Subject: Inspection ROV for our catalogue

Hello,

We build underwater equipment and sell it from a catalogue to survey firms, harbour authorities, fish farms and university labs. They ask for a tethered inspection ROV that two people can handle from a small boat. It needs a camera, lights, a scanning sonar, a gripper and a payload skid. We expect to sell 500 a year.

It works down to 300 m, in the sea and in fresh water, sealed to IP68. It should run for two hours of ordinary inspection with its lights on, and hold station in a 0.5 m/s current from any side. Pilots look straight up at hulls and straight down at the bed, and want a sonar picture all round. The gripper should take things up to 50 mm thick, squeeze with at least 80 N at its tips, and bring up 1.2 kg, weighed in water. With empty jaws and no power, the vehicle must float up by itself. If control is lost, the thrusters must stop within a second.

Ready to dive, it may weigh 25 kg at most. With the tether off and the gripper folded, it must fit a crate 650 mm long, 650 mm wide and 600 mm high inside. It is lifted by a single hook; allow 400 N there.

It must work with what our customers own: instruments for a 14.8 V supply, small cameras on 25.4 mm ball mounts (two, 10 N each), and our 7.6 mm tether. This carries Ethernet on one twisted pair, ends in a connector for an M10 bulkhead, and may pull with 350 N.

Our moulding press takes parts up to 250 mm long. Two fitters build each vehicle with hand tools, and customers must be able to exchange a battery or a lead without soldering.

Regards

---

**What depth, current and load ask**

- Pressure at 300 m: 1,025 × 9.81 × 300 = 3.0 MPa.
- Current: a silhouette of 0.58 × 0.45 m, with 0.01 m² more for the raised sonar, drags with ½ × 1,025 × 0.27 × 0.5² = 35 N. Each metre of tether lying across the flow adds about 1.2 N.
- Payload: 12 N held 0.34 m ahead of the middle tips the vehicle with 4 N m.
- Energy: two hours from 14.8 V × 18 Ah = 266 Wh allow 133 W on average.

**An open frame round dry tubes**

| Choice | Taken | Alternative | Why it loses |
|---|---|---|---|
| Body | open frame of flat sheet | closed moulded hull | at 457 mm long, too big for the 250 mm press |
| Thrusters | four level at 45°, four upright | four level, two upright side by side | no couple against the payload's 4 N m |
| Housings | aluminium tubes | clear acrylic, same size | stiffness is a twentieth, so it buckles near 0.5 MPa, at about 50 m |
| Battery | a half in each skid side | both halves in one long tube | on the keel line it takes the room of gripper arm and altimeter |
| Motors | flooded, no shaft seal | dry, with a seal | eight rotating seals would face 3 MPa |

Four upright thrusters, 245 mm apart lengthwise, balance the payload with about 8 N each.

The side panels are 10 mm HDPE, the cross panels 12.7 mm. HDPE floats and doesn't corrode, but creeps under a screw. So the M5 screws that join the panels run through steel sleeves into tapped aluminium blocks, and their preload goes from metal to metal. Those of clips and sonar clamp the plastic; what preload they keep is to be tested. The skid's sides nest round the frame's lower corners and hang on four clips.

**Keeping 3 MPa out**

The electronics tube is 111 mm outside and thinned inside to a 3 mm wall; three smaller tubes are 83 mm with 2.2 mm. Two hold batteries, one is spare. Hoop stress is 3.0 × 55.5 / 3 = 56 MPa. Buckling decides: 2.42 E (t/D)^2.5 / (0.92 (L/D − 0.45 √(t/D))) gives about 10 MPa for both sizes between their flanges, three times the load if they are round.

The caps see 1.24 × 3.0 × (32 / 7.5)² = 68 MPa before their ports are counted, so they need a proof test. The 4 mm polycarbonate dome sees 3.0 × 47.5 / (2 × 4) = 18 MPa.

The sea presses each flange home, so a 2 mm nylon cord is enough to hold it. The battery tubes' relief valves open at 0.7 bar, which puts 0.07 × 4,596 mm² = 320 N on the cord.

**Thrust from 60 A**

The battery's 60 A, less 5 A for lights, sonar and electronics, give four thrusters at most 203 W each. If half reaches the water through the 34 cm² annulus, each pushes (2 × 1,025 × 0.0034 × 102²)^⅓ = 42 N. At 45° four make 118 N; as their jets strike the frame, I count on 85 N. That leaves 50 N for the tether, or some 40 m of it across the current. With more of it out, a clump weight on its own line carries the tether, at most 40 m from the vehicle. If power fails, the crew hauls the weight up, or it would keep the vehicle from floating to the surface.

At 3,800 rpm and 80% efficiency, 222 W make 0.45 N m, the motor's rating. The 76 mm propeller's tips clear the duct by at least 0.8 mm. The shaft runs in plastic bushes wetted by the water. Half of the propellers are left-handed, so that their torques cancel.

**Gripper and camera**

A geared motor, limited to 2.3 A, gives 0.34 N m. Through an M6 × 1 screw at 30% efficiency that is 2π × 0.34 × 0.3 / 0.001 = 640 N on the push rod; the bearing carries 2.6 kN. Each jaw gets 320 / 0.795 × 17 mm = 6.8 N m, or 98 N at its tip, 70 mm out. The jaws open to about 60 mm. The screw locks itself. Two ball arms, set by hand before the dive, carry the gripper.

The camera and its bracket, under 30 g at 25 mm, need 0.007 N m; the tilt servo is rated for 0.06.

**Hook and tether**

The hoop is a 12 mm rod. Even with feet free to spread, 200 N × 55 mm / 170 mm³ = 65 MPa at its crown, a quarter of the 276 of 6061-T6. An 8 mm rod would see 219 MPa, and a reserve of 1.26 is too little for lifting. Holes flood and drain the lifting frame, so no hollow is shut.

The tether pulls on a 12 mm stainless rod between the side panels. At 350 N its middle sees 81 MPa with ends built in and 162 with ends free. I take 122. A 10 mm rod would see 210, where welded 316 begins to yield.

The sonar stands on a bracket 127 mm tall. If it stood 100 mm lower, the hoop's legs would shadow two bearings, about 5° each. A knock of 50 N at the sonar's middle bends the bracket's 70 × 3 mm strip with 50 × 160 / 105 = 76 MPa, below the 193 of 5052-H32. The sonar rises 56 mm above the hoop, close beside it, so the crew guides the hook by hand.

**Floating**

Rigid foam fills the fairings. I estimate 1.0 kg of lift in the sea without ballast and 0.5 kg in fresh water. Four steel weights, 0.18 kg each under water, trim it for the sea, two for fresh water.

**How the pieces are made**

| Pieces | Material | Process, and what it asks |
|---|---|---|
| Panels, guards, skid | HDPE | routed; round corners, edge holes drilled in a jig |
| Tubes, flanges, caps, plugs, gripper body | 6061-T6, anodised | turned; ports and notches milled |
| Cradles, clamps | 6061-T6 | milled from plate |
| Fairings, well covers | ASA | moulded; drafted sides |
| Floats | polyurethane foam | moulded to the shells |
| Ducts, motor bases, propellers, dome, lenses | polycarbonate | moulded; 4,000 thrusters a year justify the tools |
| Jaws | PA6-GF30 | moulded |
| Rotor hubs, shafts, tow rod | 316 | turned |
| Rotor bells | free-cutting steel | turned, plated and painted all over |
| Lifting frame | 6063 tube, 5052 tabs, 6061 hoop | sawn, bent, welded; the hoop's skin stretches by 11%, so it is bent in temper T4, then aged to T6 |
| Electronics tray | ABS | routed |
| Camera and servo brackets | PA12 | sintered from powder, no tool |

Bought: motor windings and magnets, speed controllers, computer, camera, sonar, altimeter, battery packs, ball arms and tether connector.

**Leads that come out whole**

Thruster leads (6.3 mm) and signal leads (4.5 mm) are potted in M10 plugs and meet at the electronics tube's 18-port rear cap. The battery's 8 mm leads end in 4 mm bullet connectors, which pass a port and its nut, so they are changed without soldering. The halves are in series, so neither can charge the other, and each has a 60 A fuse. A watchdog stops the thrusters' pulses 0.2 s after the computer's heartbeat ends.

**Order of assembly**

Thrusters are built aside. The starboard side panel takes keel, bow, stern and tow rod, then its upright thrusters, while the deck is bare. The port panel closes the frame and takes its own two. Guards, lights and floats follow. Skid and sonar come next. The electronics go in once every lead is at hand, then the batteries; the lifting frame and two cable ties are last. To change a battery, pull one cord, draw the flange and unplug.

**Check against the brief**

| Target | Verdict |
|---|---|
| 300 m, IP68 | tubes met by calculation; dome, caps and seals to be tested. The depth sensor reads to 100 bar, as a range of 30 bar would end just short of 300 m in the sea |
| Instruments for 14.8 V | supply met for one: all four fused sockets are taken, so it has a terminal block with a 3 A fuse, on the bus blocks' last screws |
| Tether's connector and Ethernet pair | met by an M10 bulkhead connector and a two-wire Ethernet module |
| Two hours | to be tested: lights, sonar and electronics take about 75 W, leaving 58 W for thrust. Full thrust empties the battery in 18 minutes |
| 0.5 m/s current | to be tested with 40 m of tether across the flow, bow or side on: 35 + 48 = 83 N of the 85. Missed on the quarter, where only two thrusters push along the flow, with 2 × 44 × 85 / 118 = 63 N at their motors' rating: stronger motors or a shorter tether must be worked out. Missed with 300 m of it: 360 N are too much even if the boat bears half, and the clump weight has still to be sized |
| Camera up and down | up: met at 75° of tilt, with the zenith in the picture; at 90° the dome's ring fills the middle of the view. Down: missed, as the gripper's arm stands below the dome |
| Sonar all round | met with low cameras: the head stands 31 mm above the hoop, and a beam 25° high drops by 116 × tan 12.5° = 26 mm on the way there. A camera that rises more than 80 mm above its ball can hide a bearing |
| 50 mm, 80 N grip | 60 mm met; 98 N before friction, to be tested |
| 1.2 kg payload | to be tested: with all ballast off, the upright thrusters carry about 2 N in the sea and 7 N in fresh water, and the wrist's ball clamp must hold 12 × 0.22 = 2.6 N m |
| Floats up unpowered | to be tested without the clump weight: about 0.3 kg in the sea, 0.1 to 0.2 kg in fresh water. Missed with it: the vehicle rises at most 40 m above the weight until the crew hauls that up, so the tether needs a release there that works without power. Two cameras of 10 N each under water would sink the vehicle, and need floats of their own |
| Stop within 1 s | 0.2 s after the heartbeat ends; how soon it ends when the tether is lost is to be tested |
| 25 kg | met, about 20 kg estimated |
| 650 × 650 × 600 mm | met, about 540 × 578 × 585 |
| 400 N hook | hoop met by calculation, with a reserve of 4; its welds to be tested |
| Ball mounts, 10 N | met; at worst, across the foot and with the camera 80 mm above its ball, 10 × 103.5 / (2 × 16) = 32 N a screw. Under its nut the 2 mm ASA shears with 32 / (π × 7 × 2) = 0.7 MPa, and yields near 40 in tension |
| 350 N tether pull | met by calculation: 122 MPa in the tow rod, with a reserve of 1.7, and in its 5 mm eye, taken as a free ring, 0.318 × 350 × 17 / 12.3 = 154 MPa, with 1.4. Even so, the vehicle is never lifted by its tether |
| Moulding press | met; longest moulding 184 mm |
| Two fitters, hand tools | not shown before a trial build. Lifting frame and tow bar are welded, clinch nuts and rotor shafts pressed, so these must be ordered ready joined |
| No soldering | met for the batteries and their leads; missed for the leads of thrusters, lights, gripper, sonar and altimeter, which are fixed into them, so they are changed with their leads; the sonar's USB plug has screw terminals, as a moulded one doesn't pass a port |

The lead between the batteries hangs behind the skid, close to the ground. It can snag, and must be tied up before a dive; the model has no tie for it yet, and needs one before release.

**To be done next**

The model that follows doesn't have the first four yet; all six points hold up its release.

1. A second camera that looks down from the skid; its port has to be worked out, as the electronics tube's last free one is for a customer's instrument.
2. Clump weight: how heavy it must be, and how long its line, to hang at 300 m in 0.5 m/s; and the tether's release there, which must work without power.
3. A tie for the lead between the batteries.
4. Current on the quarter: stronger motors or a shorter tether.
5. Question to the buyer: may the fixed leads be changed with their devices?
6. Weigh it in water, as its lift is only estimated.

design.py (build123d, millimetres) builds the pieces and their assembly, and ends with product, the parts list, where each made piece names the folder of its shop programs. Its other words: bodies: what moves as one, the first standing still; joins: how the copies of a body hold; joints: a tree, each at 0 in the pose drawn; stops: copies that meet at the end of a range; loops: pins that close a linkage; couples: gears, screws, belts and cables; cables: drawn only; order: each copy with the way it comes from, and how far; show: about six seconds of the product at work; yearly: how many are made in a year; spec: the ratings, loads, sizes and flows of such a product; drives: what moves each axis; tools: tool points with their payload; balances: it walks, flies, swims or balances. Part 1 of 5:

FILE: design.py
"""Inspection ROV with eight thrusters, payload skid, scanning sonar and gripper."""

import functools
import math

from build123d import *


# Places are given in the vehicle's own axes: x forward, y to port, z up. The bow faces the viewer.
VEHICLE = Rot(0, 0, -90)
UP, DOWN, FORE, AFT, PORT, STARBOARD = (0, 0, 1), (0, 0, -1), (1, 0, 0), (-1, 0, 0), (0, 1, 0), (0, -1, 0)
ABOVE, BELOW = (Align.CENTER, Align.CENTER, Align.MIN), (Align.CENTER, Align.CENTER, Align.MAX)
BOTH = (1, -1)
CLEAR = {2: 2.4, 2.5: 2.9, 3: 3.4, 4: 4.5, 5: 5.5, 6: 6.6, 10: 10.2}  # clearance holes by thread
PITCH = {2: 0.4, 2.5: 0.45, 3: 0.5, 4: 0.7, 5: 0.8, 6: 1, 8: 1.25, 9: 0.75, 10: 1.5}
PILOT, SUNK_HEAD = {2.2: 1.7, 2.9: 2.3, 4.2: 3.3}, {2.2: 4.2, 2.9: 5.5}  # for thread-forming screws
ROOT_R = 1  # inside corners of mouldings: half their wall

# ---- Frame. Outlines are corners (x, y, radius).
MID = 8  # the middle of tubes, floats and floors lies this far ahead of the frame's
HALF_IN, SIDE_T, PANEL_T = 159, 10, 12.7
HALF_OUT = HALF_IN + SIDE_T
KEEL = 140  # the main frame's lower edge above the ground
DECK = 316  # top of the centre panels
BOTTOM_Z, FLOOR_Z = 157, 14  # middles of the bottom panel and the skid floor
EDGE_SCREW_X, EDGE_BLOCK, EDGE_WEB, DOG_BONE = 98.5, (13, 8, 12.5), 5, 3  # tapped blocks in pockets, so far behind the cross panels' edges
SLEEVE_HOLE, EDGE_DEPTH, EDGE_NIP = 7, 18, 0.5  # the nip is more than the sheet's tolerance
TEE_NUT, M4_INSERT = (7.1, 9.5, 15, 1.2), (5, 8)  # barrel, length, flange and its thickness; hole and length
SIDE_OUTLINE = [(-131, 0, 25), (137, 0, 25), (228.5, 62, 18), (228.5, 165, 150), (206, 244, 20), (0, 260.5, 2000), (-206, 244, 20),
    (-228.5, 172, 150), (-228.5, 64, 18)]
SIDE_WINDOWS = [
    [(-120, 24, 18), (129, 24, 18), (175, 54, 10), (131, 159, 8), (3, 166, 1200), (-126, 160, 8), (-174, 59, 10)],
    [(-205, 80, 5), (-193, 80, 6), (-154, 158, 7), (-204, 151, 10)],
    [(191, 86, 6), (205, 86, 6), (197, 152, 14), (156, 156, 7)],
    [(-78, 218, 7), (99, 209, 6), (86, 233, 8), (-68, 236, 8)],
]
SIDE_SLOT = ((-186, 220), (-137, 224), 15)
SPARE_HOLES = [(MID - 50, 12), (MID, 12), (MID + 50, 12), (MID - 50, 245), (MID + 50, 244), (MID, 244), (-208, 213)]
OLD_THRUSTER_HOLES = [(MID, 188), (MID, 208), (MID - 10, 194), (MID - 10, 202), (MID + 10, 194), (MID + 10, 202)]
CENTRE_LENGTH, CENTRE_INNER, FLOAT_Y, WELL_R = 216, 60, 108.5, 42
CENTRE_SCREWS = (88, 168)
DECK_SCREWS = [(MID + a * x, DECK - PANEL_T / 2) for a in BOTH for x in CENTRE_SCREWS]
KEEL_SCREWS, FLOOR_SCREWS = ([(MID + a * EDGE_SCREW_X, z) for a in BOTH] for z in (BOTTOM_Z, FLOOR_Z))
FLOOR_HALF = [(122, 159, 0), (129, 75, 200), (110, 0, 150), (129, -75, 200), (122, -159, 0), (78, -159, 0), (68, -70, 80), (48, -34, 20)]
BALLAST, TRIM_X, TRIM_Y = (42, 62, 10), 98, (62, 127)
# x, y, turn: four weights trim it for sea water, and the two on the spine come off for fresh
BALLAST_AT = [(TRIM_X, TRIM_Y[1], 0), (80, 50, 0), (36, 0, 0), (-36, 0, 0)]
GUARD_TOP, GUARD_T, GUARD_HOLE_R, EDGE_R = 314.5, 10, 52, 2
GUARD_OUTLINE = [(216, HALF_OUT, 3), (175, 286, 35), (MID, 289, 3000), (-168, 284, 25), (-220, HALF_OUT, 3)]
GUARD_WINDOW = [(-32, 160, 0), (48, 160, 0), (71, 200, 50), (54, 272, 12), (-40, 272, 12), (-55, 200, 50)]
GUARD_RELIEFS = ((84, 192), (-178, -70))
GUARD_ENDS, GUARD_INNER = (203, -205), (78, -63)  # brackets under and on top of the guard
BRACKET_LEG, BRACKET_T, BRACKET_W, BRACKET_HOLE = 18, 4, 10, 12
SKID_OUTLINE = [(-126, 0, 25), (138, 0, 25), (229, 58, 18), (229, 201, 6), (137.3, 139, 26), (-131.3, 139, 26), (-229, 203, 6), (-229, 62, 18)]
SKID_WINDOWS = [
    [(-122, 23, 20), (-9, 23, 16), (-9, 123, 14), (-147, 123, 8), (-170, 57, 10)],
    [(29, 23, 16), (132, 23, 20), (175, 55, 10), (147, 123, 8), (29, 123, 14)],
    [(194, 80, 6), (207, 80, 5), (207, 141, 14), (168, 133, 7)],
    [(-208, 78, 5), (-195, 78, 6), (-168, 132, 7), (-208, 146, 14)],
]
SKID_SPARE = [(MID - 130, 9), (MID - 50, 9), (MID, 9), (MID + 50, 9), (MID + 130, 9), (MID, 129)]
SKID_LIGHT = (188, 63)
CLIP_UPPER, CLIP_LOWER, CLIP_W, CLIP_T = (131, 152), (146.5, 131), 14, 5
STRUT_LEAD_X, LEAD_TIE_Z, COIL_TIE_Z = -213, 228, 108  # where the altimeter's lead is tied to the starboard struts
TIE_ROD_X, TIE_ROD_Z, TIE_ROD_D, TIE_ROD_TAPPED = 169, 138, 6, 16
# A pull turns the tow rod until its eye points along the tether. With the flanges clamped to the panels, full thrust makes 32 MPa at the eye's
# welds, and the tether's 350 N make 122; welded 316 begins to yield at 210. The vehicle is lifted by its hoop.
TOW_AT, TOW_D, TOW_STUD, TOW_WASHER = (-215, 250), 12, 23, (25, 1.6)
EYE_WIRE, EYE_R, EYE_CORNER, EYE_GAP = 5, 17, 5, 0.6
SHACKLE_WIRE, SHACKLE_R, SHACKLE_LEG, SHACKLE_DROP, SHACKLE_LEAN, SHACKLE_REST = 8, 16, 12.5, 34, 38, (-14.5, -12.1, 15.3)
LIFT_X, LIFT_Z, BAR, BAR_WALL, BAR_MITRE = (107, -97), 394, 20, 2, 25
TAB_T, TAB_R, TAB_FOOT, TAB_CORNER, TAB_HOLE_Z, BAR_HOLE_Y = 3, 4, 368, 4, 379, 148
BAR_HOLE, SPINE_PORT = 6, 14  # the frame floods and drains through the bars
HOOP_X, HOOP_D, HOOP_R, HOOP_LEG = 13, 12, 55, 54

# ---- Floats
FAIRING_START, FAIRING_END, FAIRING_HALF, FAIRING_H, FAIRING_WALL = 30, 214, 48.5, 74.5, 2
FAIRING_DRAFT, FAIRING_LEAN, FAIRING_SLOPE, FAIRING_KNEE = 2, 9, 3.3, 100
FAIRING_CORNER, FAIRING_SHOULDER, FAIRING_WELL = 23, 22, 46.7
FAIRING_SCREWS = [(x, s * 44.5) for x in (72, 184) for s in BOTH]
COVER_HALF, COVER_T, COVER_FOOT, COVER_SCREW_X, VENT = 86, 1.5, 16, 73, (16, 2)
FAIRING_COLUMN, COVER_BOSS = 5.8, 9  # the screw columns' width, and the depth of the boss for the cover's screw
FOAM_PLAY, FOAM_CHANNEL, FOAM_POCKET, ROUND_FOAM_PLUG = 0.4, (132, 164, 5), (12, 6), 83  # the foam fills its shells
BALL_D, BALL_NECK, BALL_RISE, BALL_HOLES, BALL_FOOT, BALL_X = 25.4, 9, 23.5, 48.5, 5, 157  # 1 inch ball, diamond base

THRUSTER_LEAD, SIGNAL_LEAD, POWER_LEAD = 6.3, 4.5, 8  # the power lead has two cores of 12 AWG

# ---- Thruster: z along the shaft from the duct's leading edge, x toward the mounting pad
DUCT_R, DUCT_L, DUCT_WIDEST, THROAT_R, THROAT_Z = 48.5, 45, 13, 38.7, 33
PAD_X, PAD_Z, PAD_PITCH = 51, 27.5, 19  # four M3 holes, on a circle 19 across
HUB_R, HUB_WALL, TAIL_START, TAIL_TIP, NOSE_Z, NOSE_L = 20, 2, 30.5, 70.5, -18, 24
FOOT_R, FOOT_W, FOOT_Z, ARM_SCREW_R, ARM_SCREW_Z, BASE_PARTING = (38, 43.7), 4.4, (2, 11), 47.2, 6, 3
INLET_Z, DUCT_VENTS, TAIL_VENT = (-1, 2), [(s * 9, z) for s in BOTH for z in (7.5, 38.5)], 1  # the vents (y, z) lie beside the pad
TONGUE_R, TONGUE_L, INLET_LUG = (43.8, 44.85), 3, (45.2, 8, 8)  # the inlet ring's loose tongue; radius, width and length of its lugs
WELL_X, WELL_HALF, WELL_WALL, WELL_Z, LEAD_Z = 8.4, 4, 1.3, -13, -8  # the well in which the lead is potted
NOSE_SCREW_R, NOSE_FLOOR, DUCT_FLAT, DUCT_RAMP = 14.5, 4, 22, 6
WEB_Z, TUBE_TOP, TUBE_D, BUSH_D, SHAFT_D = -3, 21, 10.4, 7, 5
GATE_DISC = 2  # the base is filled through a disc across its bearing tube, which goes when the bore is drilled
STATOR_D, STATOR_Z, AIR_GAP, WINDING_ENDS = 27.5, (5, 18), 0.4, 12
BELL_D, BELL_BORE, BELL_Z, BELL_HOLES, BELL_RECESS, BELL_COAT = 35, 32.4, (3, 26), 9, 30, 0.05
ROTOR_HUB_D, ROTOR_HUB_T, ROTOR_SPIGOT, THRUST_Z, COOLING_HOLE = 25, 3, 10, TUBE_TOP + 1.1, 4.5
COLLAR_D, COLLAR_L, COLLAR_Z, SHAFT_END = 12, 6, -4.2, -11
PROP_D, PROP_Z, BLADE_Z, BLADES = 76, (6.6, 28), 20, 3
BLADE_SECTIONS = [(14, 10, 7), (26, 15.5, 6.8), (39, 15, 4.6)]  # radius, half chord across, half rise
LEVEL_THRUSTER, UPRIGHT_X = (143, 93), (128, -117)
UPRIGHT_Z = 329  # the pad's lowest screw lies 3.5 above the deck, where a driver reaches it

# ---- Pressure housings: z out of the tube's end
MAIN_Z = 323
# cap and pilot: the end cap's thickness outside and inside the flange; groove: its seal's; relief, hollow: the widened bores of tube and
# flange, and where they begin
MAIN = dict(length=298, bore=101.6, land=102, outside=111, collar=114, rim=117, inside=88, screws=54.5, cap=7, pilot=3.5, groove=99, relief=(105, 50),
    hollow=(93, -16))
SMALL = dict(length=232, bore=76.2, land=76.5, outside=83, collar=87, rim=88, inside=64, screws=40.5, cap=6, pilot=1.5, groove=71, relief=(78.6, 29),
    hollow=(68, -26))
LIP, SPIGOT, RELIEF_RAMP, HOLLOW_END, SEAL_CORD, SEAL_Z, SEAL_GROOVE = 7, 26, 6, 2, 2.5, (-11.5, -17.5), (3.4, 1.9)
MOUTH_STEP, MOUTH_RAMP = 0.7, (-6.2, -8.8)  # the greased seals pass the cord's groove untouched, and close on a 15 degree ramp
LOCK_CORD, LOCK_Z, LOCK_GROOVE, LOCK_SLOT, LOCK_WRAP, LOCK_TAB = 2, -4, 1.1, 2.5, 340, (6, 16)
FACE_CORD, FACE_GROOVE, PRY_NOTCH, PRY_ANGLES = 2, (3, 1.55), (8, 2.5), (90, 270)
MAIN_PORTS = [(35.8, 0), (0, 0), *[(18.5, a) for a in range(30, 360, 60)], *[(35.8, s * a) for a in range(45, 180, 30) for s in BOTH]]  # radius, angle from the top
SEVEN_PORTS = [(0, 0), *[(20, a) for a in range(0, 360, 60)]]
FOUR_PORTS = [(20, a) for a in range(30, 360, 90)]
PORT_HEAD, PORT_H, PORT_SHANK, PORT_CUP, PORT_BORE, PORT_SEAT = 16, 15, 16, (12, 10), 6.6, (13.8, 1.15)
BLANK_H, BLANK_RING, VENT_H, PORT_MOUTH = 8, (3.6, 1, 0.3), 7, 0.4
VENT_STEM, VENT_KNOB = (12, 10), (17, 12)  # diameter and height: the knurled knob stands clear above the penetrators
PORT_FLATS = (15, 3)  # across the spanner flats, and where they begin
RUN_OUT = 3.8  # tapped ports are counterbored so deep, to clear the plain neck under a plug's head
DOME_R, DOME_WALL, DOME_FLANGE = 47.5, 4, (103, 4)
DOME_GATE_FLAT = 0.5  # sinks the gate's vestige clear of the ring, and ends outside the seal's groove
CRADLE_R, CRADLE_T, CRADLE_WING, CRADLE_SCREWS, CRADLE_CLIP_R, CLIP_ANGLES = 67, 10, (77.5, 6), (66, 74), 63, (120, 180, 240)
TUBE_CLIP_T = 2
CLAMP_H, CLAMP_W, CLAMP_EAR, CLAMP_HOLES, CLAMP_SCREWS, PAD_T = 49, 30, (54, 8), (20, 40), (49, 16), 1.5
SMALL_X, SKID_TUBE_Y, SKID_TUBE_Z = 2, HALF_IN - CLAMP_H, 74
PACK, PACK_AHEAD, PACK_PLUG, PLUG_DEPTH = (58, 140), 16, (21, 11, 24), 8
BULLET_D, BULLET_PIN, BULLET_NECK, BULLET_CUP, PLUG_POLES = 5, (4, 8), 3, (4.3, 2.5), 5.5  # 4 mm bullets pass an M10 port and its nut
STRAP, STRAP_LOOP = (12, 0.6), (21, 52)  # width and thickness; half width and reach of the loop

# ---- Electronics: x forward and z up from the main tube's axis
STANDOFF_R, STANDOFF_L, STANDOFF_ANGLES = 47, 20, (60, 120, 240, 300)
BULKHEAD_D, BULKHEAD_T, TRAY_L, TRAY_HALF, TRAY_T, TRAY_SCREWS, TRAY_NOTCH = 100.6, 2, 217, 48, 6, (42, 12), (118, 142)
TRAY_START = MID - MAIN["length"] / 2 + SPIGOT + STANDOFF_L + BULKHEAD_T
COMPUTER_X, COMPUTER_HOLES, COMPUTER_RISE, PILOT_RISE, BOARD_T, BOARD_HOLE = 92, (58, 49), 6, 11, 1.6, 2.7  # Raspberry Pi HAT holes
PILOT_BOARD, POWER_BOARD, POWER_HOLES, POWER_X = (65, 56), (50, 76), (42, 68), 30
MODEM, MODEM_HOLES, MODEM_X = (46, 46), (38, 38), 192  # its jack looks forward, through the bulkhead
ESC, ESC_X, ESC_Y = (32, 17, 6), (26, 72, 110, 152), 9.5
STRIP_X, STRIP_H, STRIP_ENTRY, BUS_X, STRIP_Y = 62, 15, 9, 168, 31
TERMINAL, TERMINAL_X, TERMINAL_POLES, TERMINAL_ENTRY = (20, 24, 10), 200, (12, 14), 7  # for a customer's instrument
TILT_X, TILT_POSE, SERVO_EAR_Y, SERVO_SEAT, CAMERA_Z, CAMERA_BOARD, CAMERA_HOLES = 168, 35, 4, 7, 14, 32, 28
DRIVER_D, DRIVER_HOLES, MOTOR_PADS = 28, 20, (6.5, 8.5)
POWER_PADS, POWER_SOCKETS = (16, 6), {"5 V": (20, 22), "sense": (10, 32), "modem": (-3, 33.5)}  # the heavy wires' pads, plus toward -y
BRANCH_SOCKETS = {name: (8.4 * (k - 1.5), -32) for k, name in enumerate(("starboard lights", "port lights", "gripper", "sonar"))}  # each has its fuse
PORT_FACE, USB_Y, USB_Z, JACK_Y, JACK_Z, MODEM_FACE, MODEM_POLES = 54, (-19, -1), (5.6, 13.6), 18, 8.5, 22, -18
USB_PLUG, JACK_PLUG = ((12, 4.5, 9), (15, 7.5, 21)), ((11.7, 8, 14), (13, 9, 17))  # USB-A and RJ45: what goes in, and what stands out
SONAR_PLUG = (USB_PLUG[0], (15, 11, 21))  # with screw terminals, as a moulded plug doesn't pass a port
PILOT_SOCKETS = {"5 V": (-27, 0), "sense": (-27, 12.5), "depth": (-27, -12.5), "thrusters": (-13, -22.5), "servo": (4, -23.5), "gripper": (17, -23),
                 "lights": (27, -12.5), "altimeter": (27, 0), "leak": (27, 12.5)}

# ---- Lights: z along the beam from the pivot screw
LIGHT_D, LIGHT_WAIST, LIGHT_Z, LIGHT_BORE, LENS_T, LENS_SCREW_R = 32, 29, (-22, 33), 18, 4, 14
LENS_SEAL, LENS_GROOVE, DRIVER_BORE = (20, 1.5), (2, 1.15), 15  # the ring lies against its groove's inner wall
LIGHT_OFFSET, LIGHT_SCREWS, LED_Z, LIGHT_BLENDS, LENS_RECESS = 20, 19, 24, (-13, -8, 24, 26.5), (4.4, 2)
GLAND_X, GLAND_D, GLAND_H, GLAND_SHANK = 8.5, 14, 9, 10
GLAND_CUP, GLAND_KEY, LIGHT_ROOM = (8.2, 6), (8, 4.5), (22, 12)  # potting cup, and the socket in it; the widened bore, and where it begins
LIGHTS = [((181, 229), 19), ((186, 67), 19)]  # pivot in the side panel, tilt downward
LIGHT_SWING, LIGHT_SLOT = 55, 3.6
SADDLE_Z, TIE_Z = (-5, 23.5), (4.5, 14.5)

# ---- Gripper: z along the rod, equal to the vehicle's y; x across the jaws
GRIP_AT, JAW_ROLL, CLAMP_ROLL = (217, 68), 41, 24
GRIP_D, GRIP_BORE, GRIP_RIM, GRIP_Z, GRIP_LIP, GRIP_SCREW_R = 36, 30, 41, (-120, 62), 4, 17.8
ROD_D, ROD_START, PIN_Z, PIN_D, STROKE, FORK_GAP, FORK_HALF = 12, 32, 88.5, 4, 13.5, 8.4, 6
ROD_BUSH, ROD_LAND, ROD_GLAND, SCRAPER_T, YOKE_BORE = (14, 15), 12.2, (14.4, 3.5), 1.4, 12.6
PIVOT_X, PIVOT_Z, JAW_SWING, JAW_HALF, JAW_ROOT, JAW_PARTING = 19.5, 86, 25, 6, 4, 1.2
YOKE_T, YOKE_HALF, YOKE_SCREW_X = 5, 8, 9.7
MOTOR_Z, MOTOR_HOLE_R, CARRIER_SCREW_R, BEARING_Z, SCREW_END, LEAD = -2, 8.5, 13, 12, 53, 1
BEARING_BORE, BEARING_D, BEARING_W, NUT_CHAMBER = 8, 22, 11, 17  # double-row angular-contact bearing 30/8
GRIP_CLAMP_Z, GRIP_CLAMP_BACK, GRIP_CLAMP_HOLES, THUMB_X = (-33, -8), 26, 16, -25  # two M5 holes, 16 apart
PLATE_T, PLATE_END, PLATE_HALF, PLATE_BALL_Z = 5, -91, 23, -60
WRIST_AXIS, WRIST_RANGE = (1, 2, -4), {"turn": [0, 50], "tilt": [-3, 3], "lean": [-3, 3]}  # turned out, the jaws reach 118 ahead of the bow
ELBOW_BALLS, FLOOR_BALL = ((190, 7, 129), (159, 7, 158)), (74, 7)

# ---- Sonars
SONAR_AT, SONAR_D, SONAR_CAP, SONAR_H, SONAR_HOLE_R = (MID + 5, -116, 502), 70, 77, 83, 16  # its head looks over the hoop
SONAR_BRACKET, SONAR_SCREWS = (70, 3, 72, 127), [(MID - 10, 244), (MID + 10, 244)]  # width, thickness, reach, drop
CLINCH_M5 = (6.4, 8.7)  # shank and body of a self-clinching nut
PING_X, PING_TOP, PING_D, PING_H, PING_HOLES, PING_BRACKET, PING_FOOT_X = -134, 48, 42, 41, 14, (38, 2), -86
PING_FOOT = [(PING_FOOT_X, s * 8) for s in BOTH]
FLOOR_INSERTS = [(FLOOR_BALL[0] + s * BALL_HOLES / 2, FLOOR_BALL[1]) for s in BOTH] + PING_FOOT


# ======== Sketches and features that many pieces share

def rounded(corners):
    """A polygon whose corners (x, y, radius) are filleted."""
    area = sum(a[0] * b[1] - b[0] * a[1] for a, b in zip(corners, corners[1:] + corners[:1]))
    with BuildSketch() as sketch:
        Polygon(*[c[:2] for c in (corners if area > 0 else corners[::-1])], align=None)
        for x, y, *radius in corners:
            if radius and radius[0]:
                fillet(sketch.vertices().sort_by_distance((x, y, 0))[0], radius[0])
    return sketch.sketch


def turn(profile, mode=Mode.ADD):
    """Revolves a profile of (radius, z) corners about z."""
    revolve(rounded(profile).moved(Rot(90, 0, 0)), Axis.Z, mode=mode)


def turned(profile):
    with BuildPart() as piece:
        turn(profile)
    return piece.part


def slab(corners, z0, z1, mode=Mode.ADD, taper=0):
    """Extrudes an outline from z0 to z1."""
    extrude(rounded(corners).moved(Pos(0, 0, z0)), abs(z1 - z0), dir=(0, 0, math.copysign(1, z1 - z0)), taper=taper, mode=mode)


def drafted(corners, z0, z1, angle, mode=Mode.ADD):
    """Like a slab, but its sides lean in by `angle` on the way from z0 to z1."""
    inset, points = abs(z1 - z0) * tan(angle), [Vector(c[:2]) for c in corners]
    hand = math.copysign(1, sum(a.cross(b).Z for a, b in zip(points, points[1:] + points[:1])))
    top = []
    for k, (p, corner) in enumerate(zip(points, corners)):
        w0, w1 = (p - points[k - 1]).normalized(), (points[(k + 1) % len(points)] - p).normalized()
        q = p + Vector(0, 0, hand).cross(w0 + w1) * (inset / (1 + w0.dot(w1)))
        radius = corner[2] if len(corner) > 2 else 0
        top.append((q.X, q.Y, radius and radius - inset * math.copysign(1, hand * w0.cross(w1).Z)))
    loft([rounded(corners).moved(Pos(0, 0, z0)), rounded(top).moved(Pos(0, 0, z1))], ruled=True, mode=mode)


def rod(d, z0, z1, mode=Mode.ADD):
    with Locations((0, 0, min(z0, z1))):
        Cylinder(d / 2, abs(z1 - z0), align=ABOVE, mode=mode)


def block(x, y, z, mode=Mode.ADD):
    """A box between the pairs of x, y and z."""
    with Locations((sum(x) / 2, sum(y) / 2, sum(z) / 2)):
        Box(abs(x[1] - x[0]), abs(y[1] - y[0]), abs(z[1] - z[0]), mode=mode)


def holes(d, depth, points, facing=UP):
    """Holes that start at the points, in a face that looks toward `facing`."""
    with Locations(*[Plane(p, z_dir=facing).location for p in points]):
        Cylinder(d / 2, depth, align=BELOW, mode=Mode.SUBTRACT)


def polar(radius, angle, z=0):
    return radius * math.cos(math.radians(angle)), radius * math.sin(math.radians(angle)), z


def ring_of(radius, count, z=0, start=0):
    return [polar(radius, start + 360 * k / count, z) for k in range(count)]


def grid(dx, dy, z=0, x=0, y=0):
    return [(x + a * dx / 2, y + b * dy / 2, z) for a in BOTH for b in BOTH]


def level(points, z):
    return [(p[0], p[1], z) for p in points]


def tan(angle):
    return math.tan(math.radians(angle))


# ======== Frame

def light_slot(pivot):
    """The arc in which a light's second screw swings, from level downward."""
    with BuildSketch() as slot:
        with BuildLine():
            arc = CenterArc(pivot, LIGHT_SCREWS, 0, -LIGHT_SWING)
        SlotArc(arc, LIGHT_SLOT)
    return slot.sketch


def light_screws(pivot, tilt):
    return [pivot, (pivot[0] + polar(LIGHT_SCREWS, -tilt)[0], pivot[1] + polar(LIGHT_SCREWS, -tilt)[1])]


def make_side_panel():
    with BuildPart() as panel:
        slab(SIDE_OUTLINE, 0, SIDE_T)
        for window in SIDE_WINDOWS:
            slab(window, 0, SIDE_T, Mode.SUBTRACT)
        with BuildSketch():
            start, end, width = SIDE_SLOT
            SlotCenterPoint((Vector(start) + Vector(end)) / 2, end, width)
        extrude(amount=SIDE_T, mode=Mode.SUBTRACT)
        extrude(light_slot(LIGHTS[1][0]), SIDE_T, dir=UP, mode=Mode.SUBTRACT)
        sleeves = [(x, z - KEEL) for x, z in KEEL_SCREWS + DECK_SCREWS] + [(x, TAB_HOLE_Z - KEEL) for x in LIFT_X]
        m5 = [(MID + s * CLIP_UPPER[0], CLIP_UPPER[1] - KEEL) for s in BOTH] + SONAR_SCREWS
        m3 = [(x + dx, UPRIGHT_Z - KEEL + dy) for x in UPRIGHT_X for dx, dy, _ in ring_of(PAD_PITCH / 2, 4)]
        m3 += OLD_THRUSTER_HOLES + light_screws(*LIGHTS[0]) + [LIGHTS[1][0]]
        holes(SLEEVE_HOLE, SIDE_T, level(sleeves, SIDE_T))
        holes(CLEAR[5], SIDE_T, level(m5, SIDE_T))
        holes(CLEAR[4], SIDE_T, level(SPARE_HOLES, SIDE_T))
        holes(CLEAR[3], SIDE_T, level(m3, SIDE_T))
        holes(CLEAR[6], SIDE_T, [(TOW_AT[0], TOW_AT[1] - KEEL, SIDE_T)])
        holes(M4_INSERT[0], SIDE_T, [(x, GUARD_TOP + BRACKET_HOLE - KEEL, SIDE_T) for x in GUARD_INNER])
        holes(PILOT[2.9], SIDE_T, [(x, GUARD_TOP - GUARD_T - BRACKET_HOLE - KEEL, SIDE_T) for x in GUARD_ENDS])
    return panel.part


INSERT_Y, INSERT_POCKET = HALF_IN - EDGE_WEB - EDGE_BLOCK[1] / 2, (EDGE_BLOCK[0] - 0.08, EDGE_BLOCK[1] - 0.08)
DOG_BONES = grid(EDGE_BLOCK[0] - 2, EDGE_BLOCK[1] - 2)
CENTRE_POCKETS, FLOOR_POCKETS = [(x, INSERT_Y) for x in CENTRE_SCREWS], [p[:2] for p in grid(2 * EDGE_SCREW_X, 2 * INSERT_Y)]


def insert_pockets(spots):
    """Each pocket has its corners drilled out, and a hole from the edge for sleeve and screw."""
    with BuildSketch() as pocket:
        Rectangle(*INSERT_POCKET)
        with Locations(*DOG_BONES):
            Circle(DOG_BONE / 2)
    for x, y in spots:
        extrude(pocket.sketch.moved(Pos(x, y)), PANEL_T / 2, both=True, mode=Mode.SUBTRACT)
        holes(SLEEVE_HOLE, EDGE_DEPTH, [(x, math.copysign(HALF_IN, y), 0)], (0, y, 0))


def make_centre_panel():
    """x from the middle of the tubes, y from the keel line. Turned over, it serves on the other side."""
    with BuildPart() as panel:
        slab([(26, CENTRE_INNER, 6), (CENTRE_LENGTH, CENTRE_INNER, FAIRING_CORNER), (CENTRE_LENGTH, HALF_IN, 0), (26, HALF_IN, 6)], -PANEL_T / 2,
            PANEL_T / 2)
        holes(2 * WELL_R, PANEL_T, [(0, FLOAT_Y, PANEL_T / 2)])
        x, y = LEVEL_THRUSTER
        holes(CLEAR[3], PANEL_T, [(x + dx, y + dy, PANEL_T / 2) for dx, dy, _ in ring_of(PAD_PITCH / 2, 4, start=45)])
        holes(CLEAR[3], PANEL_T, [(x, FLOAT_Y + y, PANEL_T / 2) for x, y in FAIRING_SCREWS])
        holes(CLEAR[4], PANEL_T, [(CRADLE_X, y, PANEL_T / 2) for y in CRADLE_SCREWS])
        insert_pockets(CENTRE_POCKETS)
    return panel.part


def floor_blank(edge=0):
    """Two cross beams and a spine, with pockets for inserts in the beams' ends; `edge` rounds both faces."""
    with BuildPart() as floor:
        half = FLOOR_HALF + [(-x, y, r) for x, y, r in FLOOR_HALF[:4:-1]]
        slab(half + [(-x, -y, r) for x, y, r in half], -PANEL_T / 2, PANEL_T / 2)
        if edge:
            fillet([e for face in floor.faces().filter_by(Plane.XY) for e in face.edges()], edge)
        insert_pockets(FLOOR_POCKETS)
        holes(CLEAR[4], PANEL_T, grid(*CLAMP_HOLES, PANEL_T / 2))
        holes(PILOT[4.2], PANEL_T, [p for y in TRIM_Y for p in grid(2 * TRIM_X, 2 * y, PANEL_T / 2)])  # for trimming weights
    return floor.part


def make_bottom_panel():
    with BuildPart() as panel:
        add(floor_blank())
        holes(PILOT[4.2], PANEL_T, level(BALLAST_AT, PANEL_T / 2))
    return panel.part


def make_skid_floor():
    with BuildPart() as floor:
        add(floor_blank(EDGE_R))
        holes(M4_INSERT[0], PANEL_T, [(x - MID, y, PANEL_T / 2) for x, y in FLOOR_INSERTS])
        holes(CLEAR[4], PANEL_T, [(x, 0, PANEL_T / 2) for x in (-30, -10, 10, 30)])
    return floor.part


def make_edge_insert():
    """Pressed into a cross panel's pocket, where it can neither turn nor move along its screw."""
    with BuildPart() as insert:
        Box(*EDGE_BLOCK)
        holes(5, EDGE_BLOCK[1], [(0, EDGE_BLOCK[1] / 2, 0)], PORT)
    return insert.part


SLEEVE_R, SLEEVE_BORE, SLEEVE_L = SLEEVE_HOLE / 2 - 0.05, 5.2, EDGE_WEB + SIDE_T - EDGE_NIP
SLEEVE_PROFILE = [(SLEEVE_BORE / 2, 0), (SLEEVE_R - 0.1, 0), (SLEEVE_R, 0.4), (SLEEVE_R, SLEEVE_L - 0.4), (SLEEVE_R - 0.1, SLEEVE_L),
    (SLEEVE_BORE / 2, SLEEVE_L)]


def make_edge_sleeve():
    """Dowels the two panels. Once they are nipped, the screw's head lands on it, and the preload goes from metal to metal"""
    return turned(SLEEVE_PROFILE)


def guard_outline():
    with BuildSketch() as outline:
        add(rounded(GUARD_OUTLINE))
        add(rounded(GUARD_WINDOW), mode=Mode.SUBTRACT)
        with Locations(*[(x, HALF_OUT + PAD_X) for x in UPRIGHT_X]):
            Circle(GUARD_HOLE_R, mode=Mode.SUBTRACT)
        for x0, x1 in GUARD_RELIEFS:  # round the pads and the frame's screw heads
            add(rounded([(x0, HALF_IN), (x1, HALF_IN), (x1, HALF_OUT + 9, 3), (x0, HALF_OUT + 9, 3)]), mode=Mode.SUBTRACT)
        corners = [v for v in outline.vertices() if abs(v.Y - HALF_OUT) < 0.01 and GUARD_ENDS[1] < v.X < GUARD_ENDS[0]]
        corners += [v for v in outline.vertices() if abs(v.Y - HALF_OUT - 9) < 0.01 and min(abs(v.X - x) for x in UPRIGHT_X) < 31]
        fillet(corners, EDGE_R + 0.5)
    return outline.sketch


def make_guard():
    with BuildPart() as guard:
        extrude(guard_outline(), GUARD_T / 2, both=True)
        fillet([e for face in guard.faces().filter_by(Plane.XY) for e in face.edges()], EDGE_R)
        holes(CLEAR[4], GUARD_T, [(x, HALF_OUT + BRACKET_HOLE, GUARD_T / 2) for x in GUARD_ENDS + GUARD_INNER])
    return guard.part


def make_guard_bracket():
    """The tapped leg lies on the guard along x, the other on the side panel along y."""
    with BuildPart() as bracket:
        slab([(0, 0), (BRACKET_LEG, 0), (BRACKET_LEG, BRACKET_T), (BRACKET_T, BRACKET_T), (BRACKET_T, BRACKET_LEG), (0, BRACKET_LEG)], -BRACKET_W / 2,
            BRACKET_W / 2)
        holes(4, BRACKET_T, [(BRACKET_HOLE, BRACKET_T, 0)], (0, 1, 0))
        holes(4.2, BRACKET_T, [(BRACKET_T, BRACKET_HOLE, 0)], (1, 0, 0))
    return bracket.part


def make_skid_side():
    with BuildPart() as side:
        slab(SKID_OUTLINE, 0, SIDE_T)
        for window in SKID_WINDOWS:
            slab(window, 0, SIDE_T, Mode.SUBTRACT)
        fillet(side.edges().group_by(Axis.Z)[0] + side.edges().group_by(Axis.Z)[-1], EDGE_R)
        extrude(light_slot(SKID_LIGHT), SIDE_T, dir=UP, mode=Mode.SUBTRACT)
        holes(SLEEVE_HOLE, SIDE_T, level(FLOOR_SCREWS, SIDE_T))
        holes(CLEAR[5], SIDE_T, [(MID + s * CLIP_LOWER[0], CLIP_LOWER[1], SIDE_T) for s in BOTH])
        holes(CLEAR[4], SIDE_T, level(SKID_SPARE, SIDE_T) + grid(*CLAMP_HOLES, SIDE_T, MID,
            SKID_TUBE_Z) + [(s * TIE_ROD_X, TIE_ROD_Z, SIDE_T) for s in BOTH])
        holes(CLEAR[3], SIDE_T, [(*SKID_LIGHT, SIDE_T)])
    return side.part


CLIP_SPAN = math.dist(CLIP_UPPER, CLIP_LOWER)


def make_skid_clip():
    with BuildPart() as clip:
        with BuildSketch():
            SlotCenterToCenter(CLIP_SPAN, CLIP_W)
        extrude(amount=CLIP_T)
        holes(5, CLIP_T, [(s * CLIP_SPAN / 2, 0, CLIP_T) for s in BOTH])
    return clip.part


def make_tie_rod():
    with BuildPart() as bar:
        rod(TIE_ROD_D, -HALF_IN, HALF_IN)
        for s in BOTH:
            holes(4, TIE_ROD_TAPPED, [(0, 0, s * HALF_IN)], (0, 0, s))
    return bar.part


def make_ballast():
    with BuildPart() as weight:
        with BuildSketch():
            RectangleRounded(*BALLAST[:2], 6)
        extrude(amount=BALLAST[2])
        holes(CLEAR[4], BALLAST[2], [(0, 0, BALLAST[2])])
    return weight.part


TOW_HALF = HALF_IN - TOW_WASHER[1]
TOW_END = [(TOW_D / 2, TOW_HALF - 0.5), (TOW_D / 2 - 0.5, TOW_HALF), (3, TOW_HALF), (3, TOW_HALF + TOW_STUD - 0.8), (2.2, TOW_HALF + TOW_STUD),
    (0, TOW_HALF + TOW_STUD)]
TOW_PROFILE = [(r, -z) for r, z in TOW_END[::-1]] + TOW_END


def make_tow_rod():
    return turned(TOW_PROFILE)


EYE_BENDS = ((EYE_CORNER, 90), (EYE_R, 180), (EYE_CORNER, 90))


def make_tow_eye():
    """A D ring; its ends meet in the straight bar, which lies along x and is welded on the rod."""
    with BuildPart() as eye:
        with BuildLine(Plane.XZ) as path:
            wire = Line((EYE_GAP / 2, 0), (EYE_R - EYE_CORNER, 0))
            for radius, angle in EYE_BENDS:
                wire = JernArc(wire @ 1, wire % 1, radius, angle)
            Line(wire @ 1, (-EYE_GAP / 2, 0))
        with BuildSketch(Plane.YZ.offset(EYE_GAP / 2)):
            Circle(EYE_WIRE / 2)
        sweep(path=path.line)
    return eye.part


def make_hoop():
    with BuildPart() as hoop:
        with BuildLine(Plane.XZ) as path:
            Line((-HOOP_R, 0), (-HOOP_R, HOOP_LEG))
            ThreePointArc((-HOOP_R, HOOP_LEG), (0, HOOP_LEG + HOOP_R), (HOOP_R, HOOP_LEG))
            Line((HOOP_R, HOOP_LEG), (HOOP_R, 0))
        with BuildSketch():
            with Locations((-HOOP_R, 0)):
                Circle(HOOP_D / 2)
        sweep(path=path.line)
    return hoop.part


def make_shackle():
    flare = math.degrees(math.acos((SHACKLE_LEG + SHACKLE_R) / 2 / SHACKLE_R))
    with BuildPart() as shackle:
        with BuildLine(Plane.XZ) as path:
            leg = Line((-SHACKLE_LEG, -SHACKLE_DROP), (-SHACKLE_LEG, -polar(2 * SHACKLE_R, flare)[1]))
            for angle in (flare, -180 - 2 * flare, flare):
                leg = JernArc(leg @ 1, leg % 1, SHACKLE_R, angle)
            Line(leg @ 1, (SHACKLE_LEG, -SHACKLE_DROP))
        with BuildSketch(Plane.XY.offset(-SHACKLE_DROP)):
            with Locations((-SHACKLE_LEG, 0)):
                Circle(SHACKLE_WIRE / 2)
        sweep(path=path.line)
        with Locations(Pos(0, 0, -SHACKLE_DROP) * Rot(0, 90, 0)):
            for s, d in ((1, CLEAR[10]), (-1, 10)):
                rod(17, s * SHACKLE_LEG - 4.2, s * SHACKLE_LEG + 4.2)
                rod(d, 0, s * 20, Mode.SUBTRACT)
    return shackle.part


PIN_REACH = 2 * SHACKLE_LEG + 10


def make_shackle_pin():
    with BuildPart() as pin:
        rod(10, -PIN_REACH, 0)
        rod(14, 0, 3)
        extrude(rounded([(-6.5, 2), (6.5, 2), (6.5, 15, 5), (-6.5, 15, 5)]).moved(Rot(90, 0, 0)), 2.5, both=True)
        holes(4, 5, [(0, 2.5, 9.5)], PORT)
    return pin.part


def box_tube(outline):
    """Square tube along x, cut to a side outline (x, z)."""
    with BuildPart() as tube:
        extrude(rounded(outline).moved(Rot(90, 0, 0)), BAR / 2, both=True)
        Box(400, BAR - 2 * BAR_WALL, BAR - 2 * BAR_WALL, mode=Mode.SUBTRACT)
    return tube.part


def make_lift_bar():
    with BuildPart() as bar:
        short = HALF_OUT - BAR * tan(BAR_MITRE)
        add(box_tube([(-HALF_OUT, -BAR / 2), (HALF_OUT, -BAR / 2), (short, BAR / 2), (-short, BAR / 2)]))
        holes(BAR_HOLE, BAR, [(s * BAR_HOLE_Y, 0, BAR / 2) for s in BOTH])
        holes(SPINE_PORT, BAR_WALL, [(0, BAR / 2, 0)], (0, 1, 0))
    return bar.part


SPINE_L = LIFT_X[0] - LIFT_X[1] - BAR


def make_lift_spine():
    return box_tube([(-SPINE_L / 2, -BAR / 2), (SPINE_L / 2, -BAR / 2), (SPINE_L / 2, BAR / 2), (-SPINE_L / 2, BAR / 2)])


def bent_strip(path, thickness, radius, width):
    """Sheet bent along a path (x, z) of its right-hand face; it is `width` wide along y."""
    points = [Vector(p) for p in path]
    ways = [(b - a).normalized() for a, b in zip(points, points[1:])]
    lefts = [Vector(-w.Y, w.X) for w in ways]
    face, back = [(*path[0], 0)], [(*tuple(points[0] + lefts[0] * thickness)[:2], 0)]
    for p, w0, w1, n0, n1 in zip(points[1:], ways, ways[1:], lefts, lefts[1:]):
        turns_left = w0.cross(w1).Z > 0
        corner = p + (n0 + n1) * (thickness / (1 + n0.dot(n1)))
        face.append((p.X, p.Y, radius + thickness * turns_left))
        back.append((corner.X, corner.Y, radius + thickness * (not turns_left)))
    face.append((*path[-1], 0))
    back.append((*tuple(points[-1] + lefts[-1] * thickness)[:2], 0))
    extrude(rounded(face + back[::-1]).moved(Rot(90, 0, 0)), width / 2, both=True)


TAB_PATH = [(0, TAB_FOOT - LIFT_Z), (0, 0), (BAR * tan(BAR_MITRE), BAR)]


def make_lift_tab():
    with BuildPart() as tab:
        bent_strip(TAB_PATH, TAB_T, TAB_R, BAR)
        fillet(tab.edges().filter_by(Axis.X).group_by(Axis.Z)[0], TAB_CORNER)
        holes(CLEAR[5], TAB_T, [(0, 0, TAB_HOLE_Z - LIFT_Z)], (1, 0, 0))
    return tab.part


# ======== Floats: x from the middle of the well, z from the deck

def fairing_section(inset, foot):
    """The drafted cross-section (y, z), `inset` inside the fairing's skin."""
    top = FAIRING_H - inset
    half = lambda z: FAIRING_HALF - inset - z * tan(FAIRING_DRAFT)
    return [(-half(foot), foot), (half(foot), foot), (half(top), top), (-half(top), top)]


def fairing_top(x):
    return FAIRING_H - (x - FAIRING_KNEE) * tan(FAIRING_SLOPE)


@functools.cache
def fairing_body(inset):
    """The fairing as a solid, or with an inset the room inside it."""
    foot = -1 if inset else 0
    with BuildPart() as body:
        nose = FAIRING_END - inset - FAIRING_H * tan(FAIRING_LEAN)
        side = [(0, foot), (FAIRING_END - inset - foot * tan(FAIRING_LEAN), foot), (nose + 1, fairing_top(nose) - inset),
            (FAIRING_KNEE, FAIRING_H - inset, 500 - inset), (0, FAIRING_H - inset)]
        extrude(rounded(side).moved(Rot(90, 0, 0)), FAIRING_HALF + 1, both=True)
        lean = lambda z: FAIRING_HALF - inset - z * tan(FAIRING_DRAFT)
        extrude(Plane.YZ * rounded([(-lean(-2), -2), (lean(-2), -2), (lean(80), 80), (-lean(80), 80)]), FAIRING_END + 2, mode=Mode.INTERSECT)
        fillet([e for e in body.edges() if e.center().X > 200 and e.bounding_box().size.Z > 50], FAIRING_CORNER - inset)
        fillet([e for e in body.edges() if e.bounding_box().min.Z > 55 and e.center().X > 1 and (abs(e.center().Y) > 25 or e.center().X > 195)],
            FAIRING_SHOULDER - inset)
        slab_x = FAIRING_START + inset
        extrude(rounded([(-1, -2), (slab_x, -2), (slab_x + 82 * tan(FAIRING_DRAFT), 80), (-1, 80)]).moved(Rot(90, 0, 0)), 60, both=True,
            mode=Mode.SUBTRACT)
        turn([(0, -2), (FAIRING_WELL + inset, -2), (FAIRING_WELL + inset + 82 * tan(1), 80), (0, 80)], Mode.SUBTRACT)
    return body.part


def vents(x, ys, top):
    """Rows of three slots that let trapped air out."""
    with BuildSketch(Plane.XY.offset(top - 2.5)) as slots:
        with Locations(*[(x, y + 5 * k) for y in ys for k in (-1, 0, 1)]):
            SlotOverall(*VENT)
    return slots.sketch


def fairing_room(play):
    """The room inside the fairing, between its screw columns and under the boss for the cover's screw, less that play"""
    with BuildPart() as room:
        add(fairing_body(FAIRING_WALL + play))
        fillet([e for e in room.edges() if e.bounding_box().max.X < COVER_SCREW_X and e.center().Z > 0], ROOT_R)  # round the end wall
        for x, y in FAIRING_SCREWS:
            with BuildSketch(Plane.XY.offset(-1)):
                with Locations((x, y + math.copysign(3, y))):
                    SlotOverall(FAIRING_COLUMN + 6 + 2 * play, FAIRING_COLUMN + 2 * play, rotation=90)
            extrude(amount=FAIRING_H, taper=-0.5, mode=Mode.SUBTRACT)
            fillet([e for e in room.edges(Select.NEW) if e.center().Z > 0], ROOT_R)
        with Locations((COVER_SCREW_X, 0, FAIRING_H - COVER_BOSS - 2 * play)):
            Cone(2.9 + play, 3.1 + play, COVER_BOSS - 1 + 2 * play, align=ABOVE, mode=Mode.SUBTRACT)
        fillet(room.edges(Select.NEW), ROOT_R)
    return room.part


@functools.cache
def make_rear_fairing():
    with BuildPart() as fairing:
        add(fairing_body(0))
        add(fairing_room(0), mode=Mode.SUBTRACT)
        holes(PILOT[2.9], 8, level(FAIRING_SCREWS, 0), DOWN)
        holes(PILOT[2.9], COVER_BOSS, [(COVER_SCREW_X, 0, FAIRING_H)])
        extrude(vents(COVER_SCREW_X, (-14, 14), FAIRING_H), 3, mode=Mode.SUBTRACT)
    return fairing.part


BALL_SEAT = Pos(BALL_X, 0, fairing_top(BALL_X)) * Rot(0, FAIRING_SLOPE, 0)


def make_front_fairing():
    with BuildPart() as fairing:
        add(make_rear_fairing())
        with Locations(BALL_SEAT):
            holes(CLEAR[4], 6, [(s * BALL_HOLES / 2, 0, 2) for s in BOTH])
    return fairing.part


def cover_outline(inset, foot):
    corners = fairing_section(inset, foot)
    return Plane.YZ * rounded(corners[:2] + [(*c, FAIRING_SHOULDER - inset) for c in corners[2:]])


def cover_span():
    """The room between the cover's ends, which lean in by 3 degrees."""
    half = lambda z: COVER_HALF - 0.1 - (z - COVER_FOOT) * tan(3)
    with BuildPart() as span:
        extrude(rounded([(-half(0), 0), (half(0), 0), (half(90), 90), (-half(90), 90)]).moved(Rot(90, 0, 0)), 60, both=True)
    return span.part


def make_well_cover():
    with BuildPart() as cover:
        extrude(cover_outline(-COVER_T, COVER_FOOT), COVER_HALF, both=True)
        extrude(cover_outline(0, 0), COVER_HALF, both=True, mode=Mode.SUBTRACT)
        add(cover_span(), mode=Mode.INTERSECT)
        for x, ys in ((-COVER_SCREW_X, (-14, 14)), (0, (0,)), (COVER_SCREW_X, (-14, 14))):
            extrude(vents(x, ys, FAIRING_H + COVER_T), 3, mode=Mode.SUBTRACT)
        with Locations(*[(s * COVER_SCREW_X, 0, FAIRING_H + COVER_T) for s in BOTH]):
            add(countersink(2.9), mode=Mode.SUBTRACT)
    return cover.part


def foam_channel():
    """Over the heads of the thruster's and the cradle's screws."""
    x0, x1, high = FOAM_CHANNEL
    return extrude(rounded([(x0 - 1, -1), (x1 + 1, -1), (x1, high, 3), (x0, high, 3)]).moved(Rot(90, 0, 0)), FAIRING_HALF, both=True, mode=Mode.PRIVATE)


def make_foam_block():
    wide, deep = FOAM_POCKET
    with BuildPart() as foam:
        add(fairing_room(FOAM_PLAY))
        split(bisect_by=Plane.XY)
        with Locations(*[(x, 0, fairing_top(x) - FAIRING_WALL - deep) for x in (BALL_X - BALL_HOLES / 2, BALL_X + BALL_HOLES / 2)]):
            Cone(wide / 2, wide / 2 + 0.3, deep + 1, align=ABOVE, mode=Mode.SUBTRACT)  # under the ball mount's nuts
        add(foam_channel(), mode=Mode.SUBTRACT)
    return foam.part


def make_round_foam():
    """Fills the well and the gap between the two fairings, up to the cover."""
    well, gap = FAIRING_WELL - FOAM_PLAY, FAIRING_START - FOAM_PLAY
    with BuildPart() as foam:
        turn([(0, 0), (well, 0), (well - FAIRING_H * tan(1), FAIRING_H), (0, FAIRING_H)])
        drafted([(-gap, -60), (gap, -60), (gap, 60), (-gap, 60)], 0, FAIRING_H, 1)
        extrude(cover_outline(FOAM_PLAY, 0), FAIRING_WELL, both=True, mode=Mode.INTERSECT)
        turn([(0, -PANEL_T), (ROUND_FOAM_PLUG / 2 - 0.3, -PANEL_T, 3), (ROUND_FOAM_PLUG / 2, 0), (0, 0)])
    return foam.part

# ======== Thruster

def tail_cone(inset):
    """Half outline (r, z) of the pointed tail, or of its hollow."""
    with BuildSketch(Plane.XZ) as cone:
        with BuildLine():
            r, foot, tip = HUB_R - inset, TAIL_START - inset, TAIL_TIP - 1.6 * inset
            Polyline((1.2, tip), (0, tip), (0, foot), (r + (0.1 if inset else -0.1), foot), (r, THROAT_Z))
            Spline((r, THROAT_Z), (0.84 * r, THROAT_Z + 0.42 * (tip - THROAT_Z)), (1.2, tip), tangents=((-0.03, 1), (-0.75, 0.66)))
        make_face()
    return cone.sketch


def foil(radius, z0, widest, z1, thickness):
    """A strut's section at that radius on the x axis: thin at z0 and z1, full at `widest`."""
    with BuildSketch(Plane.YZ.offset(radius)) as section:
        Polygon((0.4, z0), (thickness / 2, widest), (0.4, z1), (-0.4, z1), (-thickness / 2, widest), (-0.4, z0), align=None)
    return section.sketch


def duct_pad():
    """A diamond with a cross cored out between its four inserts."""
    with BuildPart() as pad:
        drafted([(x, y, 3.8) for x, y, _ in ring_of(15, 4)], 0, -9, -1)
        for angle in (45, 135):
            drafted([(*(Vector(x, y).rotate(Axis.Z, angle)),)[:2] + (1.5,) for x, y in ((-8.8, -2.6), (8.8, -2.6), (8.8, 2.6), (-8.8, 2.6))], 0, -9,
                1, Mode.SUBTRACT)
    return Plane.YZ.offset(PAD_X) * Pos(0, PAD_Z) * pad.part - Cylinder(45.6, 200, mode=Mode.PRIVATE)


def make_duct():
    with BuildPart() as duct:
        add(moulded_duct())
        holes(TAIL_VENT, 2 * HUB_WALL, [(0, 0, TAIL_TIP)])  # lets the air out of the tail
    return duct.part


@functools.cache
def moulded_duct():
    with BuildPart() as duct:
        seam = INLET_Z[1]
        outside = [(45.3, seam), (ARM_SCREW_R, seam), (48, 4.5, 6), (DUCT_R, DUCT_WIDEST), (46.4, DUCT_L, 1.4), (42.6, DUCT_L, 1.4),
            (38.8, THROAT_Z + 2, 8), (THROAT_R, THROAT_Z), (39.1, 7, 10), (40.2, seam), (41.3, seam)]
        turn(outside + [(41.7, 36), (43, 40.2), (44.3, 40.2), (44.7, 36)])  # cored out, shut by the inlet ring and flooded
        holes(2, 6, [(49, y, z) for y, z in DUCT_VENTS], FORE)
        revolve(tail_cone(0), Axis.Z)
        vane = loft([foil(r, TAIL_START + 0.5, THROAT_Z, z, 3.2) for r, z in ((16, DUCT_L + 2), (44, DUCT_L - 1))], mode=Mode.PRIVATE)
        vane = vane & turned([(0, 0), (40.2, 0), (40.2, 36), (42, 41), (44.2, DUCT_L - 0.5), (0, 60)])
        with PolarLocations(0, 4, 45):
            add(vane)
        revolve(tail_cone(HUB_WALL), Axis.Z, mode=Mode.SUBTRACT)
        add(duct_pad())
        holes(4, 5, [(PAD_X, y, PAD_Z + z) for y, z, _ in ring_of(PAD_PITCH / 2, 4)], FORE)
        for angle in (0, 90, 180, 270):
            with Locations(Rot(0, 0, angle)):
                add(arm_pocket(), mode=Mode.SUBTRACT)
                add(duct_flat(DUCT_FLAT, DUCT_RAMP) if angle else duct_flat(FOOT_Z[1], 0), mode=Mode.SUBTRACT)
                with Locations(Plane((ARM_SCREW_R, 0, ARM_SCREW_Z), z_dir=(1, 0, 0)).location):
                    add(countersink(2.2), mode=Mode.SUBTRACT)
    return duct.part


def duct_flat(top, ramp):
    """The recess round an arm's screw; it runs out to the duct's skin in a ramp."""
    side = [(ARM_SCREW_R, -1), (52, -1), (52, top), (DUCT_R, top), (ARM_SCREW_R, top - ramp)]
    return extrude(rounded(side).moved(Rot(90, 0, 0)), 6, both=True, mode=Mode.PRIVATE)


def moulded_inlet_ring():
    (nose, seam), (inner, outer), (reach, wide, long) = INLET_Z, TONGUE_R, INLET_LUG
    tongue = lambda r, length: [(r, seam), (r - length * tan(1), seam + length), (inner + length * tan(0.6), seam + length), (inner, seam)]
    with BuildPart() as lug:
        turn(tongue(reach, long))
        drafted([(40, -wide / 2), (50, -wide / 2), (50, wide / 2), (40, wide / 2)], seam, seam + long, 3, Mode.INTERSECT)
    with BuildPart() as ring:
        turn([(40.2, seam), (41, nose, 2.6), (ARM_SCREW_R - 0.1, nose, 2.4), (ARM_SCREW_R, seam), *tongue(outer, TONGUE_L)])
        with PolarLocations(0, 4):
            add(lug.part)
    return ring.part


def make_inlet_ring():
    """The nozzle's round leading edge. Its tongue slips into the duct's hollow, and the motor's four screws pass through its lugs"""
    with BuildPart() as ring:
        add(moulded_inlet_ring())
        for angle in (0, 90, 180, 270):
            holes(CLEAR[2], 2, [polar(INLET_LUG[0], angle, ARM_SCREW_Z)], polar(1, angle))
    return ring.part


@functools.cache
def arm_pocket():
    with BuildPart() as pocket:
        half = FOOT_W / 2 + 0.05
        drafted([(36, -half), (43, -half), (43, half), (36, half)], FOOT_Z[1], -1, -0.6)
    return pocket.part


@functools.cache
def countersink(d):
    """For a thread-forming screw of that size."""
    head, clear = SUNK_HEAD[d] / 2, d / 2 + 0.1
    with BuildPart() as hole:
        turn([(0, -3), (clear, -3), (clear, clear - head), (head, 0), (head + 0.1, 4), (0, 4)])
    return hole.part


def make_motor_base():
    with BuildPart() as base:
        add(moulded_motor_base())
        for angle in (0, 90, 180, 270):
            holes(PILOT[2.2], 5, [polar(FOOT_R[1], angle, ARM_SCREW_Z)], polar(1, angle))
        holes(PILOT[2.2], 7, ring_of(NOSE_SCREW_R, 2, NOSE_Z, 135), DOWN)
        holes(BUSH_D, TUBE_TOP - WEB_Z, [(0, 0, TUBE_TOP)])  # reamed in line for both bushes
    return base.part


def nose_room():
    """The hollow under the web, between the bosses for the nose cone's screws and the lead's well; x points to the well"""
    inside, near, half = HUB_R - HUB_WALL, WELL_X - WELL_WALL, WELL_HALF + WELL_WALL
    with BuildPart() as room:
        turn([(0, NOSE_Z), (inside, NOSE_Z), (inside - 0.2, WEB_Z), (0, WEB_Z)])
        with BuildSketch(Plane.XY.offset(NOSE_Z)):
            with PolarLocations(NOSE_SCREW_R + 2.2, 2, 90):
                SlotOverall(9, 4.6)
        extrude(amount=WEB_Z - NOSE_Z, taper=-0.5, mode=Mode.SUBTRACT)
        slab([(near, -half), (HUB_R, -half), (HUB_R, half), (near, half)], WEB_Z, WELL_Z, Mode.SUBTRACT, taper=1)
        upright = [e for e in room.edges() if e.bounding_box().size.Z > WEB_Z - WELL_Z - 1 and math.hypot(e.center().X, e.center().Y) > inside - 1]
        fillet([*room.edges().group_by(Axis.Z)[-1], *upright], ROOT_R)
    return room.part


@functools.cache
def moulded_motor_base():
    with BuildPart() as base:
        inside, rim = HUB_R - HUB_WALL, PROP_Z[0] - 0.6
        add(Rot(0, 0, 45) * turned([(0, NOSE_Z), (HUB_R - 0.3, NOSE_Z), (HUB_R, BASE_PARTING - 1), (HUB_R, BASE_PARTING + 1), (HUB_R - 0.2, 9), (0, 9)]))
        with BuildPart(mode=Mode.PRIVATE) as arm:
            loft([foil(18, -9, BASE_PARTING, 5.5, 4), foil(FOOT_R[0] + 0.5, 2.2, BASE_PARTING, 10, 3.4)])
            for z in FOOT_Z:
                slab([(FOOT_R[0], -FOOT_W / 2), (FOOT_R[1], -FOOT_W / 2), (FOOT_R[1], FOOT_W / 2), (FOOT_R[0], FOOT_W / 2)], BASE_PARTING, z,
                    taper=0.6)
        with PolarLocations(0, 4):
            add(arm.part)
        fillet([e for e in base.edges(Select.NEW) if e.bounding_box().size.Z > 0.5], ROOT_R)  # both sides of each arm's root
        turn([(0, 0), (inside - 0.1, 0, ROOT_R), (inside, rim), (HUB_R, rim), (HUB_R, 9), (0, 9)], Mode.SUBTRACT)
        add(Rot(0, 0, 45) * nose_room(), mode=Mode.SUBTRACT)
        turn([(0, -1), (8, -1), (8, 0), (6.6, 0, ROOT_R), (6.5, 2), (TUBE_D / 2, 2), (TUBE_D / 2 - 0.2, TUBE_TOP - 0.4), (TUBE_D / 2 - 0.6, TUBE_TOP),
            (0, TUBE_TOP)])  # bearing tube
        turn([(0, WEB_Z), (3.2, WEB_Z), (2.95, TUBE_TOP - GATE_DISC, ROOT_R), (0, TUBE_TOP - GATE_DISC)], Mode.SUBTRACT)
        with Locations(polar(WINDING_ENDS, 45)):  # the phases' way to the stator
            Cone(2.6, 2.5, -WEB_Z, align=BELOW, mode=Mode.SUBTRACT)
        with BuildPart(mode=Mode.PRIVATE) as notch:  # for the collar's key
            slab([(-16, -2), (-21, -2), (-21, 2), (-16, 2)], WEB_Z - 0.5, NOSE_Z, taper=-1)
        with Locations(Rot(0, 0, 45)):
            add(lead_way(0, NOSE_Z), mode=Mode.SUBTRACT)
            add(notch.part, mode=Mode.SUBTRACT)
    return base.part


def lead_way(inset, z):
    """The room in the well and in the hub's wall through which the lead leaves."""
    near, half = WELL_X + inset, WELL_HALF - inset
    with BuildPart() as room:
        slab([(near, -half), (HUB_R + 1, -half), (HUB_R + 1, half), (near, half)], WEB_Z - inset, z, taper=-1)
    return room.part


def make_motor_potting():
    """Buries the three soldered joints and grips the lead's sheath."""
    with BuildPart() as resin:
        add(lead_way(0.03, WELL_Z))
        rod(2 * HUB_R - 0.6, WELL_Z, WEB_Z, Mode.INTERSECT)
        holes(THRUSTER_LEAD + 0.1, HUB_R - WINDING_ENDS, [(HUB_R, 0, LEAD_Z)], FORE)
        holes(4.7, WEB_Z - LEAD_Z, [(WINDING_ENDS, 0, WEB_Z)])
    return resin.part
